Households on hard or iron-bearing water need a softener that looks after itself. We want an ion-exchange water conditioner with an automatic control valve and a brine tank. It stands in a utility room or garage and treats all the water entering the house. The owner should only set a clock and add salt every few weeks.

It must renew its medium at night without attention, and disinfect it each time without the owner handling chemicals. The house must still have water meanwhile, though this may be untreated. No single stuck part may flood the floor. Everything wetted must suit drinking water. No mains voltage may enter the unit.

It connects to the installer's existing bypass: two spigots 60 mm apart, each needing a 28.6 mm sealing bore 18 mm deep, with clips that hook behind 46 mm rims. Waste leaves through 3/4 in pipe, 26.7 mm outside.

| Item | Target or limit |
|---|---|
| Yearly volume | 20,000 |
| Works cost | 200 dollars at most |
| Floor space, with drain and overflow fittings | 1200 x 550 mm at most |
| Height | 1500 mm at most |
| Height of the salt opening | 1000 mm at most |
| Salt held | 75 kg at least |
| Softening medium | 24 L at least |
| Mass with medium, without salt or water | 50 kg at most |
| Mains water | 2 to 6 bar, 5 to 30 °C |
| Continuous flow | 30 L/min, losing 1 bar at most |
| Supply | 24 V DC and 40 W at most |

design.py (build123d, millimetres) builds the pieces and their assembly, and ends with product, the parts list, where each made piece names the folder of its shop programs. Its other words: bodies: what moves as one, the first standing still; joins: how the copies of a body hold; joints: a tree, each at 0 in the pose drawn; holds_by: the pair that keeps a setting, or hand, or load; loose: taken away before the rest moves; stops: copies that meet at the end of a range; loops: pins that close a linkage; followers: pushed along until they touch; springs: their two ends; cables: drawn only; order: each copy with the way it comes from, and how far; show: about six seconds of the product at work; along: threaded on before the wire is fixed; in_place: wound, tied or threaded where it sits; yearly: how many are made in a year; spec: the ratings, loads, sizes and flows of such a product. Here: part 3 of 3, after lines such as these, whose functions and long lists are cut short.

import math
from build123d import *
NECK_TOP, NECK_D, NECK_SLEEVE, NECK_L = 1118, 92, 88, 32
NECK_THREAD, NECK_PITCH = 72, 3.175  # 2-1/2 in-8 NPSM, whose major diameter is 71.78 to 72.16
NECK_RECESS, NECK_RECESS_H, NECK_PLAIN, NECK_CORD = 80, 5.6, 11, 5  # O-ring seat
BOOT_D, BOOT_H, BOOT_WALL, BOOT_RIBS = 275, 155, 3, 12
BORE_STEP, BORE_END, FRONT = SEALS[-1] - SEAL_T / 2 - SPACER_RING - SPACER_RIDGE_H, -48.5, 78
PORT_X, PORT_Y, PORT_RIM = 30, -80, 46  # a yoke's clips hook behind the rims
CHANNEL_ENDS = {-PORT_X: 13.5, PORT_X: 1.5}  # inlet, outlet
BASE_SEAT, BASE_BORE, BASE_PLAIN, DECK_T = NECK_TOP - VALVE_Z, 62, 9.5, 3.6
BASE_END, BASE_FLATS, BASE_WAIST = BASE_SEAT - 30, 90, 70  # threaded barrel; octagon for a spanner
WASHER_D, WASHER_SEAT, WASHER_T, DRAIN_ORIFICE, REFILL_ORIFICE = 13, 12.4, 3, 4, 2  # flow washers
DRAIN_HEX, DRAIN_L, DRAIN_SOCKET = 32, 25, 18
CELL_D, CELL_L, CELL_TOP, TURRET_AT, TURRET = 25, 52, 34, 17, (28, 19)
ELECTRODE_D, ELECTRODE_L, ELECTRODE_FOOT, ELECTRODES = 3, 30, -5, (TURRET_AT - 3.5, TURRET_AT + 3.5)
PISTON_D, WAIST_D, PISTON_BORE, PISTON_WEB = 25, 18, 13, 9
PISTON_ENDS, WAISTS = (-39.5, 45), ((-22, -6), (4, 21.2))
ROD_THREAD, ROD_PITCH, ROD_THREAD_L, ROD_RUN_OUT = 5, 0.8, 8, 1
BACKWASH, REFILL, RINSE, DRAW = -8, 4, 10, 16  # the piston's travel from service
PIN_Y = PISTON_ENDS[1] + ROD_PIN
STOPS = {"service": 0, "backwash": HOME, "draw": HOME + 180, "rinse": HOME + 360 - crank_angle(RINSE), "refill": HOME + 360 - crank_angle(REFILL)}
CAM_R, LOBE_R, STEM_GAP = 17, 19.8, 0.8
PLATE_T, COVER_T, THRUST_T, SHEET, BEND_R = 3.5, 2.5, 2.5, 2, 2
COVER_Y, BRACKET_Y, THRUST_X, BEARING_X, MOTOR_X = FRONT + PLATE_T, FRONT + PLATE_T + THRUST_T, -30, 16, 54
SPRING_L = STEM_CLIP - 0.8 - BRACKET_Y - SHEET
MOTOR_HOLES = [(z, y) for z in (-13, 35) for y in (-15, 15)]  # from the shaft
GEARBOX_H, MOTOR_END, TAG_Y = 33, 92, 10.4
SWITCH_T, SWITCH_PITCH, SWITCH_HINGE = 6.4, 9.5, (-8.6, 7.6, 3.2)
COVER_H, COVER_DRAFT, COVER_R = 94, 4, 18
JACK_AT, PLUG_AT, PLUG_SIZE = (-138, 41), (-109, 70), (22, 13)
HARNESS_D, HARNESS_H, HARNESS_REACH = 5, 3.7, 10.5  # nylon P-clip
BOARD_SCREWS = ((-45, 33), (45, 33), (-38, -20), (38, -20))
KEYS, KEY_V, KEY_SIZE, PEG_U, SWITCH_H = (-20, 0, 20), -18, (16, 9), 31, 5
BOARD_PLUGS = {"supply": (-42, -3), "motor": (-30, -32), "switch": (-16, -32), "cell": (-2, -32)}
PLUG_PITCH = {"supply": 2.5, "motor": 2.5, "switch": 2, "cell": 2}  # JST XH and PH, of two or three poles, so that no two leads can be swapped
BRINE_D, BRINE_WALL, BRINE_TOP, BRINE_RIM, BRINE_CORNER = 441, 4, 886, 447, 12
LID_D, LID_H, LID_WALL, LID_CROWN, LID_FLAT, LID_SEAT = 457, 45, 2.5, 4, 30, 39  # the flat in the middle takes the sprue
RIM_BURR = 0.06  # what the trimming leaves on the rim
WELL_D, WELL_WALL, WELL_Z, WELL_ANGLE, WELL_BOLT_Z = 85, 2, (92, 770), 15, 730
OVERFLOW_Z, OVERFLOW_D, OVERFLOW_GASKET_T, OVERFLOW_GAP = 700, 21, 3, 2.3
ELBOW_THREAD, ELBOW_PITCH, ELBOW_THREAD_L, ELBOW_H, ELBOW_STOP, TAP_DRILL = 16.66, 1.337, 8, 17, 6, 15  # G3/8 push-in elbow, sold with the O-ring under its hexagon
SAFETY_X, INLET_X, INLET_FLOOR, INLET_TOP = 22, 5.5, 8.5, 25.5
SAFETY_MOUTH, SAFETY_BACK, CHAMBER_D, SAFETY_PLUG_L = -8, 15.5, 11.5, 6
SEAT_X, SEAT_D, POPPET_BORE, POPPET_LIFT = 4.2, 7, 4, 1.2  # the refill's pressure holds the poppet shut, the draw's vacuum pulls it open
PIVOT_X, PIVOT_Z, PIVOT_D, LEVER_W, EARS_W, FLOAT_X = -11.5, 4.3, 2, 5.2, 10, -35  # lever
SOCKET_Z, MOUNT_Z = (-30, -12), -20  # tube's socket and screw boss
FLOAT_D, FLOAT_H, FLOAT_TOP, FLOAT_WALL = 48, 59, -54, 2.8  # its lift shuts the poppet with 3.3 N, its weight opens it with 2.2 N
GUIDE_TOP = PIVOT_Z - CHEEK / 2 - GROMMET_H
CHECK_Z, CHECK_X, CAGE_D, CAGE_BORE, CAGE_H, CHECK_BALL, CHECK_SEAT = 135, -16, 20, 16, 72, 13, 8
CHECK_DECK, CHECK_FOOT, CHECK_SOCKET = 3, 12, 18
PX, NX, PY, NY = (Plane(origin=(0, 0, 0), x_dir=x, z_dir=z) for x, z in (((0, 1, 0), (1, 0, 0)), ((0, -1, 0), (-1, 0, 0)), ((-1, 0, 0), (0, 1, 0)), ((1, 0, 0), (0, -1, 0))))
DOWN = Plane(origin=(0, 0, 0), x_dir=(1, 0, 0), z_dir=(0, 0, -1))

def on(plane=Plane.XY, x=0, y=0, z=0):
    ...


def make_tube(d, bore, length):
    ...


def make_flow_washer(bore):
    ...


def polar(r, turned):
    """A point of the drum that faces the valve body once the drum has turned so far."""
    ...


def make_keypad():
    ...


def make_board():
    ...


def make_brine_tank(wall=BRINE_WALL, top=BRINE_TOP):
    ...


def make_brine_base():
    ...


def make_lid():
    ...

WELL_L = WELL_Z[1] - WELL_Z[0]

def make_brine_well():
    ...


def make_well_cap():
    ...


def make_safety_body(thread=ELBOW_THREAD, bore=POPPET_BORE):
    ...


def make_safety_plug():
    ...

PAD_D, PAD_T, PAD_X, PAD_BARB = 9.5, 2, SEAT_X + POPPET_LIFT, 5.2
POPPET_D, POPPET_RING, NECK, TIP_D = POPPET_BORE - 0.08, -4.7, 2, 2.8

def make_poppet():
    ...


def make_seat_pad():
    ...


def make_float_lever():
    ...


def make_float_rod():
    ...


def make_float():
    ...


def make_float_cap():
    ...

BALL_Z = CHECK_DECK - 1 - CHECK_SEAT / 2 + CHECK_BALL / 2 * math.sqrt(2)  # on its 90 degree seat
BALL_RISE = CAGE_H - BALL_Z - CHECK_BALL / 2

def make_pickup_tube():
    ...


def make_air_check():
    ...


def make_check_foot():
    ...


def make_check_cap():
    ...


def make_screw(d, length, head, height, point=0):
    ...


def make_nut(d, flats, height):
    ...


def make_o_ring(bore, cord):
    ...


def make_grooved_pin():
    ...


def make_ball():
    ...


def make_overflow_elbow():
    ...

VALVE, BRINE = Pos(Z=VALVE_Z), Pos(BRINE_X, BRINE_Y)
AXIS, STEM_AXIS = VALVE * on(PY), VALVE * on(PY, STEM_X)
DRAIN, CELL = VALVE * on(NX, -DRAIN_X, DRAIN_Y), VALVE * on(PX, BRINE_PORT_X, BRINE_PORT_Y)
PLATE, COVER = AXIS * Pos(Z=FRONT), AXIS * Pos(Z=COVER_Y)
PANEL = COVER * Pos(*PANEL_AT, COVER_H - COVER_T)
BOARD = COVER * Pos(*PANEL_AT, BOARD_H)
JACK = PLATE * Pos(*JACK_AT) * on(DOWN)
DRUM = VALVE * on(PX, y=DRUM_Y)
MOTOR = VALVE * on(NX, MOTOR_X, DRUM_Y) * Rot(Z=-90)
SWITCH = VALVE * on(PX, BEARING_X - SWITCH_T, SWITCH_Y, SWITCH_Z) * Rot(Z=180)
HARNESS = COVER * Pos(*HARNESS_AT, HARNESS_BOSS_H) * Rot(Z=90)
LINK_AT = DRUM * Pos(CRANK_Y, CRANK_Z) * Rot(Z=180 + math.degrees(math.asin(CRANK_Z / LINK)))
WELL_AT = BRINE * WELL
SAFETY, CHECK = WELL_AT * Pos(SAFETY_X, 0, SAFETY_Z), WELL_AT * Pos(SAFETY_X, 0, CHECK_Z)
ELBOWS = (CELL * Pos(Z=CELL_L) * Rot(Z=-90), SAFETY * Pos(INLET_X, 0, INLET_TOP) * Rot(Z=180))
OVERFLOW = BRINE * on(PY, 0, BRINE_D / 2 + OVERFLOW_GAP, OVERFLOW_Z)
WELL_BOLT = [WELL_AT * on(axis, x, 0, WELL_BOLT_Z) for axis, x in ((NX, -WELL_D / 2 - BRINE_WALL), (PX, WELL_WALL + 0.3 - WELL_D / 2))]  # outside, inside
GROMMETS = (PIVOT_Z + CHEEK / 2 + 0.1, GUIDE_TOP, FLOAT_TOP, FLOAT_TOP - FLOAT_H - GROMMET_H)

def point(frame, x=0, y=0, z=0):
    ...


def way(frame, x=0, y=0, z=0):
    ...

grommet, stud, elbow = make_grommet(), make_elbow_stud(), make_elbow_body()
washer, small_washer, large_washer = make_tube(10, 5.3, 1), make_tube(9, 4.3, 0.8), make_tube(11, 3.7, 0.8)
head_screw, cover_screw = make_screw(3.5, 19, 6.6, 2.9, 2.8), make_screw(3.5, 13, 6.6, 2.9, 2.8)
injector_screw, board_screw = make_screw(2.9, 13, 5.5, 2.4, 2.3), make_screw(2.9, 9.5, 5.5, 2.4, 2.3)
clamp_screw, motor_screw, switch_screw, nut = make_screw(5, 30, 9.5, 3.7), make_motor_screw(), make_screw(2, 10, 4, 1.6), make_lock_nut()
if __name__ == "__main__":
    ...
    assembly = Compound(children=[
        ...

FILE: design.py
        PANEL * Pos(0, KEY_V) * make_keypad(),  # Keypad-1
        BOARD * make_board(),  # Control board-1
        *[BOARD * Pos(u, v) * on(DOWN) * board_screw for u, v in BOARD_SCREWS],  # Board screw
        BRINE * make_brine_base(),  # Brine base-1
        BRINE * make_brine_tank(),  # Brine tank-1
        BRINE * Pos(Z=BRINE_TOP + RIM_BURR - LID_SEAT) * make_lid(),  # Lid-1
        OVERFLOW * make_overflow_elbow(),  # Overflow elbow-1
        OVERFLOW * Pos(Z=-(OVERFLOW_GAP + OVERFLOW_GASKET_T) / 2) * make_tube(30, OVERFLOW_D, OVERFLOW_GASKET_T),  # Overflow gasket-1
        OVERFLOW * Pos(Z=-OVERFLOW_GAP - BRINE_WALL - 6.5) * make_nut(OVERFLOW_D, 27, 6),  # Overflow nut-1
        WELL_AT * Pos(Z=WELL_Z[0]) * make_brine_well(),  # Brine well-1
        WELL_AT * Pos(Z=WELL_Z[1]) * make_well_cap(),  # Well cap-1
        *[face * washer for face in WELL_BOLT],  # Well washer
        WELL_BOLT[0] * Pos(Z=1) * make_screw(5, 16, 9.5, 3.7),  # Well screw-1
        WELL_BOLT[1] * Pos(Z=1) * nut,  # Well nut-1
        SAFETY * make_safety_body(),  # Safety valve body-1
        SAFETY * on(PX, SAFETY_BACK) * make_safety_plug(),  # Safety valve plug-1
        SAFETY * on(PX, WELL_D / 2 - SAFETY_X, 0, MOUNT_Z) * cover_screw,  # Safety valve screw-1

        SAFETY * Pos(INLET_X, 0, INLET_FLOOR) * make_flow_washer(REFILL_ORIFICE),  # Refill flow washer-1
        SAFETY * on(PX) * make_poppet(),  # Poppet-1
        SAFETY * on(PX, POPPET_RING) * make_o_ring(2.3, 1),  # Poppet O-ring-1
        SAFETY * on(PX, PAD_X) * make_seat_pad(),  # Seat pad-1
        SAFETY * on(NY, PIVOT_X, 0, PIVOT_Z) * make_float_lever(),  # Float lever-1
        SAFETY * on(PY, PIVOT_X, EARS_W / 2, PIVOT_Z) * make_grooved_pin(),  # Lever pin-1
        SAFETY * Pos(FLOAT_X, 0) * make_float_rod(),  # Float rod-1
        *[SAFETY * Pos(FLOAT_X, 0, z) * grommet for z in GROMMETS],  # Grommet

        SAFETY * Pos(FLOAT_X, 0, FLOAT_TOP - FLOAT_H) * make_float(),  # Float-1
        SAFETY * Pos(FLOAT_X, 0, FLOAT_TOP - FLOAT_H) * make_float_cap(),  # Float cap-1
        CHECK * Pos(Z=CHECK_DECK) * make_pickup_tube(),  # Pickup tube-1
        CHECK * make_air_check(),  # Air check-1
        CHECK * make_check_foot(),  # Air check foot-1
        CHECK * Pos(CHECK_X, 0, CAGE_H) * make_check_cap(),  # Air check cap-1
        CHECK * Pos(CHECK_X, 0, BALL_Z) * make_ball(),  # Air check ball-1
    ])


def made(name, material, finish, **more):
    return name, {"folder": name.lower().replace(" ", "_"), "material": material, "finish": finish, **more}


def bought(name, what, material=None, finish=None, **more):
    return name, {"bought": what, **({"material": material, "finish": finish} if material else {}), **more}


def o_ring(name, size):
    return bought(name, "ORING " + size, "rubber EPDM", "black rubber")


def stainless(name, what):
    return bought(name, what, "stainless steel 316", "stainless steel")


def thread(male, d, pitch, start, end, x=0, y=0):
    return {"male": male, "d": d, "pitch": pitch, "from": [x, y, start], "to": [x, y, end]}


def copies(name, count):
    return [f"{name}-{k + 1}" for k in range(count)]


def put(names, direction, travel, **more):
    return {"put": [names] if isinstance(names, str) else names, "from": direction, "travel": travel, **more}


def start(name):
    return {"put": [name]}


def group(name, *steps):
    return {"group": name, "steps": list(steps)}


def wire(colour, *stations):
    return {"d": 1.4, "finish": colour + " plastic", "through": [["frame", at, direction] for at, direction in stations]}


def from_board(plug, pin):
    """A wire leaves its plug and passes the clip, where seven wires lie round the first."""
    (u, v), k = BOARD_PLUGS[plug], 2 * list(BOARD_PLUGS).index(plug) + pin
    across, up = polar(1.7 * bool(k), k * 360 / 7)
    return [(point(BOARD, u + pin * PLUG_PITCH[plug], v), YN), *[(point(HARNESS, across - HARNESS_REACH, y, up + HARNESS_H), XP) for y in (-6, 6)]]


XP, XN, YP, YN, ZP, ZN = (1, 0, 0), (-1, 0, 0), (0, 1, 0), (0, -1, 0), (0, 0, 1), (0, 0, -1)
WX, WXN, WY = way(SAFETY, 1), way(SAFETY, -1), way(SAFETY, 0, 1)
DARK, BLACK, LIGHT, WHITE, GREY = "#58595b plastic", "#1c1c1c plastic", "#e4e4e4 plastic", "#f4f4f4 plastic", "#48494b plastic"
GLASS_FILLED = "PP-GF30"
TANK_NAME = "glass-wound mineral tank 10 x 44 in, neck 2-1/2 in-8 NPSM, 10 bar working, 41 bar burst"
MOTOR_NAME, SWITCH_NAME = "worm gear motor 12 V 10 rpm, 3.5 N m, 58 x 40, shaft 8 mm", "subminiature microswitch with lever, roller, 20 x 10, 0.1 A, gold contacts, solder"
JACK_NAME, ELBOW_NAME = "DC barrel socket, panel 5.5 x 2.5, M12, 24 V 5 A", "push-in elbow G3/8, 10 mm tube, for drinking water, 10 bar"
OVERFLOW_NAME = "tank overflow elbow 1/2 in with nut and gasket"
LARGE_WASHER = "large or penny washer ISO7093 M3.5, 11 x 0.8, zinc steel"
LEVER_SWING = math.degrees(math.asin(POPPET_LIFT / PIVOT_Z))
FLOAT_RISE = POPPET_LIFT * (PIVOT_X - FLOAT_X) / PIVOT_Z
INLET, OUTLET = (point(VALVE, x, PORT_Y + 5) for x in CHANNEL_ENDS)
DRAIN_MOUTH, BRINE_MOUTH = point(DRAIN, z=DRAIN_L), point(CELL, z=CELL_L - 15)
WIRES = [lead for k, colour in enumerate(("red", "black")) for lead in (  # behind the cover
    wire(colour, *from_board("supply", k), (point(VALVE, 110, 108 + 2 * k, 56), XP), (point(JACK, 0, -4 * k, -17), YN)),
    wire(colour, *from_board("motor", k), (point(VALVE, 40, 120 + 12 * k, 96), XP), (point(MOTOR, -MOTOR_END - 6, TAG_Y * (1 - 2 * k), -GEARBOX_H / 2), XP)),
    wire("blue", *from_board("switch", k), (point(VALVE, 12, 120, 76 + 2 * k), YP), (point(SWITCH, 0.8 - 8.8 * k, -8.5, 3.2), ZN)),
    wire(colour, *from_board("cell", k), (point(VALVE, 80, 104 + 2 * k, 72), XP), (point(PLATE, PLUG_AT[0] + 3 - 6 * k, PLUG_AT[1], 14), YN)),
)] + [wire("black", (point(PLATE, PLUG_AT[0] + 3 - 2 * k, PLUG_AT[1], -12), YN), (point(CELL, 0, CELL_TOP + 4, TURRET_AT + 1.6 * k - 0.8), ZN),
           (point(CELL, 0, CELL_TOP - 2, TURRET_AT + 1.6 * k - 0.8), ZN), (point(CELL, 0, ELECTRODE_FOOT + ELECTRODE_L, z), ZN)) for k, z in enumerate(ELECTRODES)]

product = {
    "name": "Water conditioner with control valve and brine tank",
    "yearly": 20000,
    "pieces": dict([
        made("Boot", "HDPE", DARK),
        bought("Media tank", TANK_NAME, "glass-fibre epoxy", WHITE, grams=4600),
        bought("Tank neck", TANK_NAME, "PP-GF30", GREY, grams=70, threads=[thread(False, NECK_THREAD, NECK_PITCH, -NECK_PLAIN, -NECK_L)]),
        bought("Distributor", "bottom distributor basket for a 1.05 in riser, slots 0.25 mm", "ABS", LIGHT, grams=35),
        bought("Top basket", "snap-in upper distributor basket for a 1.05 in riser, slots 0.25 mm", "ABS", LIGHT, grams=36),
        made("Riser", "PVC", WHITE),
        bought("Gravel", "washed filter gravel 3 to 6 mm, 4.5 L", "gravel", "#9a948a stone", grams=6800),
        bought("Zeolite", "synthetic zeolite 0.4 to 1.2 mm, 27 L", "zeolite", "#d9d2bf stone", grams=20000),
        made("Valve base", GLASS_FILLED, GREY, threads=[thread(True, NECK_THREAD, NECK_PITCH, BASE_END, BASE_SEAT - BASE_PLAIN)]),
        o_ring("Tank O-ring", "71x5"),
        o_ring("Riser O-ring", "26.5x3"),
        made("Retainer", GLASS_FILLED, GREY),
        made("Base seal", "rubber EPDM", "black rubber"),
        made("Body flange", GLASS_FILLED, GREY),
        made("Valve body", GLASS_FILLED, "#c9c9c9 plastic"),
        made("Clamp half", "PA6-GF30", GREY),
        stainless("Clamp washer", "ISO7089 M5"),
        stainless("Clamp screw", "ISO7045 M5x30"),
        stainless("Clamp nut", "ISO7040 M5"),
        made("Stack seal", "rubber EPDM", "black rubber"),
        made("Long spacer", GLASS_FILLED, BLACK),
        made("Short spacer", GLASS_FILLED, BLACK),
        made("End spacer", GLASS_FILLED, BLACK),
        # Lead-free, for drinking water; its coat is electroless nickel with PTFE in it
        made("Piston", "brass C260", "nickel", threads=[thread(False, ROD_THREAD, ROD_PITCH, PISTON_ENDS[1], PISTON_ENDS[1] - PISTON_WEB)]),
        made("Piston rod", "stainless steel 316", "stainless steel", threads=[thread(True, ROD_THREAD, ROD_PITCH, -ROD_THREAD_L, -ROD_RUN_OUT)]),  # set in with thread locker
        made("End plug", GLASS_FILLED, BLACK),
        o_ring("Plug O-ring", "33x2.4"),
        o_ring("Rod O-ring", "6x2"),
        made("Brine sleeve", "PVC", WHITE),
        o_ring("Inner sleeve O-ring", "9.5x1.5"),
        o_ring("Outer sleeve O-ring", "10.5x1.5"),
        made("Brine stem", "stainless steel 316", "stainless steel"),
        o_ring("Seat O-ring", "3x2"),
        o_ring("Stem O-ring", "4x1.5"),
        made("Brine spring", "stainless steel 304", "stainless steel"),
        stainless("Spring washer", "ISO7089 M4"),
        stainless("Stem clip", "DIN6799 3.2"),
        made("Injector", "PVC", WHITE),
        o_ring("Throat O-ring", "6.5x1.5"),
        o_ring("Nozzle O-ring", "7.5x1.5"),
        made("Injector screen", "PP", WHITE),
        made("Injector gasket", "rubber EPDM", "black rubber"),
        made("Injector cover", GLASS_FILLED, "#c9c9c9 plastic"),
        stainless("Injector screw", "TAPPING 2.9x13"),
        made("Drain housing", "PVC", BLACK),
        made("Drain flow washer", "rubber EPDM", "black rubber"),
        o_ring("Spigot O-ring", "17x2"),
        made("Port clip", "acetal (POM)", "#c9c9c9 plastic"),
        made("Drain pipe", "PVC", GREY),
        bought("Drain elbow", "pipe elbow 90 degrees, 3/4 in Schedule 40, solvent sockets", "PVC", GREY, grams=40),
        made("Down pipe", "PVC", GREY),
        made("Generator housing", "PVC", BLACK, threads=[thread(False, ELBOW_THREAD, ELBOW_PITCH, CELL_L, CELL_L - 10.5)]),
        made("Generator cap", "PVC", BLACK),
        bought("Electrode", "titanium rod electrode 3 x 30, coated with mixed metal oxide, with welded lead", "titanium grade 2", "titanium", grams=1),
        bought("Potting", "epoxy potting resin", "epoxy resin", BLACK, grams=7),
        bought("Elbow stud", ELBOW_NAME, "acetal (POM)", WHITE, grams=5, threads=[thread(True, ELBOW_THREAD, ELBOW_PITCH, 0, -ELBOW_THREAD_L)]),
        bought("Elbow body", ELBOW_NAME, "acetal (POM)", WHITE, grams=10),
        bought("Brine tube", "flexible polyethylene tube 10 x 7", "LDPE", WHITE, grams=22, flexible=True),
        made("Back plate", "ABS", LIGHT),
        made("Thrust plate", "galvanised steel DX51D", "zinc steel"),
        made("Drive bracket", "galvanised steel DX51D", "zinc steel"),
        stainless("Head screw", "TAPPING 3.5x19"),
        bought("Gearbox", MOTOR_NAME, "zinc alloy", "zinc alloy", grams=230, threads=[thread(False, 4, 0.7, 0, -6, -z, y) for z, y in MOTOR_HOLES]),
        bought("Motor", MOTOR_NAME, "nickel steel", "nickel", grams=160),
        bought("Motor tags", MOTOR_NAME, "brass", "brass", grams=0.2),
        bought("Motor shaft", MOTOR_NAME, "steel", "steel", grams=18.7),
        stainless("Motor washer", "ISO7089 M4"),
        stainless("Motor screw", "ISO4017 M4x8"),  # with thread locker
        made("Drum bush", "PA6", BLACK),
        made("Cam drum", "acetal (POM)", WHITE),
        made("Brine cam", "acetal (POM)", WHITE),
        stainless("Cam clip", "DIN6799 12"),
        made("Drive hub", "stainless steel 303", "stainless steel"),
        bought("Hub screw", "ISO4026 M5x5"),  # with thread locker
        made("Link", "PA6", BLACK),
        bought("Link pin", "clevis pin 3 x 14.5 with groove for an E-clip, stainless", "stainless steel 303", "stainless steel", grams=0.9),
        stainless("Link clip", "DIN6799 2.3"),
        bought("Crank washer", LARGE_WASHER, "mild steel", "zinc steel", grams=0.5),
        stainless("Crank screw", "TAPPING 3.5x13"),
        bought("Microswitch", SWITCH_NAME, "pbt", "black plastic", grams=1.3),
        bought("Switch lever", SWITCH_NAME, "stainless steel 301", "stainless steel", grams=0.25),
        bought("Switch terminals", SWITCH_NAME, "brass", "silver-plated", grams=0.3),
        stainless("Switch washer", "DIN137 M2"),
        stainless("Switch screw", "ISO7045 M2x10"),
        bought("Power socket", JACK_NAME, "pa6, glass-filled", "black plastic", grams=2, threads=[thread(True, 12, 1, -14, 0)]),  # for a class II plug-in supply, 12 V 3 A
        bought("Socket contacts", JACK_NAME, "brass, nickel-plated", "nickel", grams=0.4),
        bought("Socket nut", JACK_NAME, "brass, nickel-plated", "nickel", grams=2, threads=[thread(False, 12, 1, -6.3, -2)]),
        bought("Generator plug", "snap-in panel connector 2-pole with its plug, 24 V 3 A", "pa6", "black plastic", grams=5),  # drawn mated, as one piece
        bought("Harness clip", "nylon P-clip 5 mm, 10 wide, M4, black", "pa6", "black plastic", grams=0.6, flexible=True),
        bought("Harness washer", LARGE_WASHER, "mild steel", "zinc steel", grams=0.5),
        stainless("Harness screw", "TAPPING 3.5x13"),
        made("Cover", "ABS", LIGHT),
        stainless("Cover screw", "TAPPING 3.5x13"),
        made("Window", "PC", "clear"),
        made("Keypad", "silicone", "dark grey rubber"),
        made("Control board", "FR4", "green"),
        stainless("Board screw", "TAPPING 2.9x9.5"),
        made("Brine base", "HDPE", DARK),
        made("Brine tank", "HDPE", "#6d6e71 plastic"),
        made("Lid", "HDPE", DARK),
        bought("Overflow elbow", OVERFLOW_NAME, "PP", WHITE, grams=10, threads=[thread(True, OVERFLOW_D, 1.814, 0, -14)]),
        bought("Overflow gasket", OVERFLOW_NAME, "rubber EPDM", "black rubber", grams=1.2),
        bought("Overflow nut", OVERFLOW_NAME, "PP", WHITE, grams=2, threads=[thread(False, OVERFLOW_D, 1.814, 0, 6)]),
        made("Brine well", "PVC", WHITE),
        made("Well cap", "PP", LIGHT),
        stainless("Well washer", "ISO7089 M5"),
        stainless("Well screw", "ISO7045 M5x16"),
        stainless("Well nut", "ISO7040 M5"),
        made("Safety valve body", "PVC", DARK, threads=[thread(False, ELBOW_THREAD, ELBOW_PITCH, INLET_TOP, INLET_TOP - 10.2, INLET_X)]),
        made("Safety valve plug", "PVC", DARK),
        stainless("Safety valve screw", "TAPPING 3.5x13"),
        made("Refill flow washer", "rubber EPDM", "black rubber"),
        made("Poppet", "acetal (POM)", WHITE),
        o_ring("Poppet O-ring", "2.3x1"),  # soft, 50 Shore A, and greased: it breaks away at about 1.6 N
        made("Seat pad", "rubber EPDM", "black rubber"),
        made("Float lever", "acetal (POM)", DARK),
        bought("Lever pin", "grooved pin 2 x 10, round head, stainless, ISO 8746", "stainless steel 316", "stainless steel", grams=0.3),
        made("Float rod", "PVC", LIGHT),
        made("Grommet", "rubber EPDM", "black rubber"),
        made("Float", "ABS", "#6d6e71 plastic"),
        made("Float cap", "ABS", "#6d6e71 plastic"),
        made("Pickup tube", "PVC", "#b5b5b5 plastic"),
        made("Air check", "PVC", LIGHT),
        made("Air check foot", "PVC", LIGHT),
        made("Air check cap", "PVC", LIGHT),
        bought("Air check ball", "hollow polypropylene ball 13 mm", "PP", WHITE, grams=0.7),
    ]),
    "bodies": {
        "frame": [],
        "drum": ["Cam drum-1", "Brine cam-1", "Cam clip-1", "Drive hub-1", "Hub screw-1", "Motor shaft-1", "Crank washer-1", "Crank screw-1"],
        "link": ["Link-1", "Link pin-1", "Link clip-1"],
        "piston": ["Piston-1", "Piston rod-1"],
        "stem": ["Brine stem-1", "Seat O-ring-1", "Spring washer-1", "Stem clip-1"],
        "roller": ["Switch lever-1"],
        "lid": ["Lid-1"],
        "float": ["Float rod-1", "Float-1", "Float cap-1", *copies("Grommet", 4)],
        "lever": ["Float lever-1"],
        "poppet": ["Poppet-1", "Poppet O-ring-1", "Seat pad-1"],
        "ball": ["Air check ball-1"],
    },
    "joins": [
        ["Media tank-1", "Boot-1", "press"],
        ["Riser-1", "Distributor-1", "glue"],
        ["Distributor-1", "Media tank-1", "rests"],  # buried in the gravel
        ["Gravel-1", "Media tank-1", "rests"],
        ["Zeolite-1", "Gravel-1", "rests"],
        ["Retainer-1", "Valve base-1", "weld"],  # ultrasonic, on a shear joint that is drawn as welded
        ["Top basket-1", "Valve base-1", "snap"],
        ["Body flange-1", "Valve body-1", "weld"],  # hot plate
        *[[clip, "Valve body-1", "snap"] for clip in copies("Port clip", 2)],
        ["Drain flow washer-1", "Drain housing-1", "press"],
        ["Drain pipe-1", "Drain housing-1", "glue"],
        ["Drain pipe-1", "Drain elbow-1", "glue"],
        ["Down pipe-1", "Drain elbow-1", "glue"],
        ["Generator cap-1", "Generator housing-1", "glue"],
        *[[pin, "Generator housing-1", "glue"] for pin in copies("Electrode", 2)],  # sealed with epoxy
        ["Potting-1", "Generator housing-1", "glue"],
        *[["Brine tube-1", body, "press"] for body in copies("Elbow body", 2)],  # the elbows' toothed collets and O-rings hold and seal it
        ["Drive hub-1", "Cam drum-1", "press"],
        ["Generator plug-1", "Back plate-1", "snap"],
        ["Window-1", "Cover-1", "glue"],
        ["Keypad-1", "Cover-1", "press"],
        ["Brine tank-1", "Brine base-1", "rests"],
        ["Well cap-1", "Brine well-1", "rests"],
        ["Refill flow washer-1", "Safety valve body-1", "press"],
        ["Safety valve plug-1", "Safety valve body-1", "glue"],
        ["Seat pad-1", "Poppet-1", "press"],
        ["Lever pin-1", "Safety valve body-1", "press"],
        *[[grommet, "Float rod-1", "press"] for grommet in copies("Grommet", 4)],
        ["Float cap-1", "Float-1", "glue"],
        ["Pickup tube-1", "Safety valve body-1", "glue"],
        ["Pickup tube-1", "Air check-1", "glue"],
        ["Air check foot-1", "Air check-1", "glue"],
        ["Air check cap-1", "Air check-1", "glue"],
    ],
    "joints": [
        {"name": "drive", "type": "hinge", "on": "frame", "moves": "drum", "at": point(DRUM, z=MOTOR_X), "axis": XP, "holds_by": ["Gearbox-1", "Motor shaft-1"]},
        {"name": "crank pin", "type": "hinge", "on": "drum", "moves": "link", "at": point(LINK_AT), "axis": XP},
        {"name": "piston", "type": "slide", "on": "frame", "moves": "piston", "at": point(AXIS), "axis": YP, "range": [BACKWASH, DRAW]},
        {"name": "brine valve", "type": "slide", "on": "frame", "moves": "stem", "at": point(STEM_AXIS, z=FRONT), "axis": YN, "range": [0, LOBE_R - CAM_R - STEM_GAP]},
        {"name": "switch", "type": "hinge", "on": "frame", "moves": "roller", "at": point(SWITCH, *SWITCH_HINGE), "axis": XN, "range": [0, 10.5]},
        {"name": "lid", "type": "slide", "on": "frame", "moves": "lid", "at": point(BRINE, z=BRINE_TOP), "axis": ZP, "range": [0, 150], "loose": True},
        {"name": "float", "type": "slide", "on": "frame", "moves": "float", "at": point(SAFETY, FLOAT_X, 0, GUIDE_TOP), "axis": ZP, "range": [0, FLOAT_RISE], "holds_by": "load"},
        {"name": "lever", "type": "hinge", "on": "frame", "moves": "lever", "at": point(SAFETY, PIVOT_X, 0, PIVOT_Z), "axis": WY, "range": [0, LEVER_SWING]},
        {"name": "poppet", "type": "slide", "on": "frame", "moves": "poppet", "at": point(SAFETY, POPPET_RING), "axis": WXN, "range": [0, POPPET_LIFT]},
        {"name": "air check", "type": "slide", "on": "frame", "moves": "ball", "at": point(CHECK, CHECK_X, 0, BALL_Z), "axis": ZP, "range": [0, BALL_RISE], "holds_by": "load"},
    ],
    "loops": [
        {"between": ["link", "piston"], "at": point(AXIS, z=PIN_Y), "axis": XP},
        {"between": ["float", "lever"], "type": "slot", "at": point(SAFETY, FLOAT_X, 0, PIVOT_Z), "axis": WY, "along": WX},
        {"between": ["poppet", "lever"], "type": "slot", "at": point(SAFETY, PIVOT_X), "axis": WY, "along": ZP},
    ],
    "followers": [
        {"joint": "brine valve", "between": ["Brine stem-1", "Brine cam-1"], "toward": -1},
        {"joint": "switch", "between": ["Switch lever-1", "Cam drum-1"], "toward": -1},
    ],
    "stops": [
        {"joint": "brine valve", "at": 0, "between": ["Brine stem-1", "Brine sleeve-1"]},
        {"joint": "float", "at": 0, "between": ["Grommet-2", "Safety valve body-1"]},
        {"joint": "float", "at": FLOAT_RISE, "between": ["Seat pad-1", "Safety valve body-1"]},
        {"joint": "air check", "at": 0, "between": ["Air check ball-1", "Air check-1"]},
        {"joint": "air check", "at": BALL_RISE, "between": ["Air check ball-1", "Air check cap-1"]},
    ],
    "springs": [{"copy": "Brine spring-1", "from": ["frame", point(STEM_AXIS, z=BRACKET_Y + SHEET)], "to": ["stem", point(STEM_AXIS, z=BRACKET_Y + SHEET + SPRING_L)]}],
    "cables": WIRES,
    "order": [
        start("Boot-1"),
        put(["Media tank-1", "Tank neck-1"], ZP, BOOT_H),
        group("riser", start("Distributor-1"), put("Riser-1", ZP, 30)),
        put("@riser", ZP, NECK_TOP),
        {"put": ["Gravel-1"], "in_place": "poured"},
        {"put": ["Zeolite-1"], "in_place": "poured"},
        group("base", start("Valve base-1"), put("Tank O-ring-1", ZN, 40), put("Riser O-ring-1", ZN, 15), put("Retainer-1", ZN, 10), put("Top basket-1", ZN, 15)),
        put("@base", ZP, 120),
        put("Base seal-1", ZP, 10),
        group("plug", start("End plug-1"), put("Plug O-ring-1", YN, 15), put("Rod O-ring-1", YP, 10)),
        group("piston", start("Piston-1"), put("Piston rod-1", YP, 15)),
        group("stem", start("Brine stem-1"), put("Seat O-ring-1", YP, 80)),
        group("brine valve", start("Brine sleeve-1"), put("Inner sleeve O-ring-1", YN, 10), put("Outer sleeve O-ring-1", YP, 15), put("Stem O-ring-1", YP, 10),
              put("@stem", YN, 80)),
        group("injector", start("Injector-1"), put("Throat O-ring-1", XN, 15), put("Nozzle O-ring-1", XN, 30)),
        group("drive", start("Drive bracket-1"), put("Drum bush-1", XN, 10),
              put(["Microswitch-1", "Switch lever-1", "Switch terminals-1"], XN, 15), put(copies("Switch washer", 2), XN, 5), put(copies("Switch screw", 2), XN, 15)),
        group("drum", start("Cam drum-1"), put("Drive hub-1", XP, 20)),
        group("plate", start("Back plate-1"), put(["Power socket-1", "Socket contacts-1"], YN, 25), put("Socket nut-1", YP, 20), put("Generator plug-1", YN, 20),
              put("Harness clip-1", YP, 10), put("Harness washer-1", YP, 10), put("Harness screw-1", YP, 20)),
        group("cover", start("Cover-1"), put(["Window-1", "Keypad-1"], YN, COVER_H), put("Control board-1", YN, COVER_H), put(copies("Board screw", 4), YN, COVER_H)),

        group("valve", start("Valve body-1"), put("Body flange-1", ZN, 10), put("End spacer-1", YP, 120),
              *[put(name, YP, 120) for k, spacer in enumerate(["Short spacer-3", "Short spacer-2", "Short spacer-1", "Long spacer-2", "Long spacer-1"]) for name in (f"Stack seal-{5 - k}", spacer)],
              put("@piston", YP, 120), put("@plug", YP, 45), put("@brine valve", YP, 45),
              put("@injector", XP, 50), put("Injector screen-1", XP, 40), put("Injector gasket-1", XP, 10), put("Injector cover-1", XP, 10), put(copies("Injector screw", 2), XP, 20),
              put("@plate", YP, 60), put("Thrust plate-1", YP, 45), put("@drive", YP, 45), put(copies("Head screw", 4), YP, 25),
              put("Brine spring-1", YP, 40), put("Spring washer-1", YP, 20), put("Stem clip-1", ZP, 10),
              put("Brine cam-1", YP, 50), put("@drum", XN, 55), put("Cam clip-1", YP, 30),
              put(["Gearbox-1", "Motor-1", "Motor tags-1", "Motor shaft-1"], XP, 20), put("Hub screw-1", ZN, 10),
              *[{"put": [name], "path": [(-8.5, 0, 0), (0, 0, math.copysign(40, z))]} for k, (z, _) in enumerate(MOTOR_HOLES) for name in (f"Motor washer-{k + 1}", f"Motor screw-{k + 1}")],
              put("Link-1", XN, 15, turn={"at": point(LINK_AT), "axis": XP, "angle": -45}), put("Link pin-1", XN, 20), put("Link clip-1", ZP, 15),
              put("Crank washer-1", XN, 5), put("Crank screw-1", XN, 15),
              put("@cover", YP, COVER_H), put(copies("Cover screw", 3), YP, COVER_H)),
        put("@valve", ZP, 20),
        put("Clamp half-2", XN, 200, turn={"at": point(VALVE), "axis": ZP, "angle": 90}),
        put("Clamp half-1", YN, 150),
        put(copies("Clamp washer", 2), YN, 10),
        put(copies("Clamp screw", 2), YN, 35),
        *[{"put": [name], "path": [(0, 12, 0), (x, 0, 0)]} for name, x in zip(["Clamp washer-3", "Clamp washer-4", *copies("Clamp nut", 2)], (-150, 150) * 2)],
        group("drain", start("Drain housing-1"), put(["Drain flow washer-1", "Spigot O-ring-1"], XP, 10), put("Drain pipe-1", XN, 25), put("Drain elbow-1", XN, 25), put("Down pipe-1", ZN, 25)),
        put("@drain", XN, 30),
        group("generator", start("Generator housing-1"), put("Spigot O-ring-2", XN, 10), put(copies("Electrode", 2), ZP, 45), {"put": ["Potting-1"], "in_place": "poured"},
              put("Generator cap-1", ZP, 10), put(["Elbow stud-1", "Elbow body-1"], XP, 15)),
        put("@generator", XP, 30),
        put(copies("Port clip", 2), ZP, 35),
        put("Brine base-1", ZP, 10),
        group("poppet", start("Poppet-1"), put("Seat pad-1", WXN, 25), put("Poppet O-ring-1", WXN, 15)),
        group("float", start("Float-1"), put("Float cap-1", ZN, 10)),
        group("air check", start("Air check-1"), put("Air check foot-1", ZN, 10), put("Air check ball-1", ZP, CAGE_H), put("Air check cap-1", ZP, 10), put("Pickup tube-1", ZP, 20)),
        group("safety valve", start("Safety valve body-1"), put("@poppet", WX, 35), put("Safety valve plug-1", WX, 10), put("Float lever-1", ZP, 30), put("Lever pin-1", WY, 15),
              put("Grommet-2", WXN, 15), put("Float rod-1", ZN, 55), put("Grommet-1", ZP, 15), put("Grommet-3", ZN, 75), put("@float", ZN, 75), put("Grommet-4", ZN, 15),
              put("Refill flow washer-1", ZP, 20), put(["Elbow stud-2", "Elbow body-2"], ZP, 15), put("@air check", ZN, 25)),
        group("well", start("Brine well-1"), put("@safety valve", ZP, WELL_L), put("Safety valve screw-1", WX, 20)),
        group("brine tank", start("Brine tank-1"), put("Overflow gasket-1", YP, 10), put("Overflow elbow-1", YP, 20), put("Overflow nut-1", YN, 15), put("@well", ZP, BRINE_TOP),
              put("Well washer-1", WXN, 10), put("Well screw-1", WXN, 20), put("Well washer-2", WX, 10), put("Well nut-1", WX, 9)),
        put("@brine tank", ZP, 20),
        {"put": ["Brine tube-1"], "in_place": "threaded"},
        put("Well cap-1", ZP, 15),
        put("Lid-1", ZP, 50),
    ],
    "show": [
        {"light": True, "seconds": 0.4},
        {"move": {"lid": 150}, "seconds": 0.8},
        {"move": {"drive": STOPS["backwash"]}, "seconds": 0.7},
        {"move": {"drive": STOPS["draw"], "air check": BALL_RISE}, "seconds": 1.3},
        {"move": {"drive": STOPS["rinse"], "air check": 0}, "seconds": 0.8},
        {"move": {"drive": STOPS["refill"], "air check": BALL_RISE}, "seconds": 0.6},
        {"move": {"drive": 360, "float": FLOAT_RISE}, "seconds": 0.6},
        {"move": {"lid": 0}, "seconds": 0.8},
    ],
    "spec": {
        "size": [None, None, 1320], "grams": 42000, "volts": 12, "watts": 18,
        "work": [{"drive": "drive", "by": "motor", "out": "piston", "travel": DRAW - BACKWASH, "newtons": 180, "rated": 3500}],
        "loads": [{"in": name, "bar": 6.9} for name in ("Media tank-1", "Valve body-1")],
        "flows": [
            {"of": "water", "bar": 6.9, "in": INLET, "out": OUTLET, "open": {"drive": STOPS["service"]}},
            *[{"of": "water", "bar": 6.9, "in": INLET, "out": DRAIN_MOUTH, "open": {"drive": STOPS[step]}, "shut": {"drive": 0}} for step in ("backwash", "draw", "rinse")],
            {"of": "water", "bar": 6.9, "in": INLET, "out": BRINE_MOUTH, "open": {"drive": STOPS["refill"]}, "shut": {"drive": 0}},
            {"of": "water", "bar": 6.9, "in": point(ELBOWS[1]), "out": point(SAFETY, z=SOCKET_Z[0]), "open": {"float": 0}, "shut": {"float": FLOAT_RISE}},
        ],
    },
}
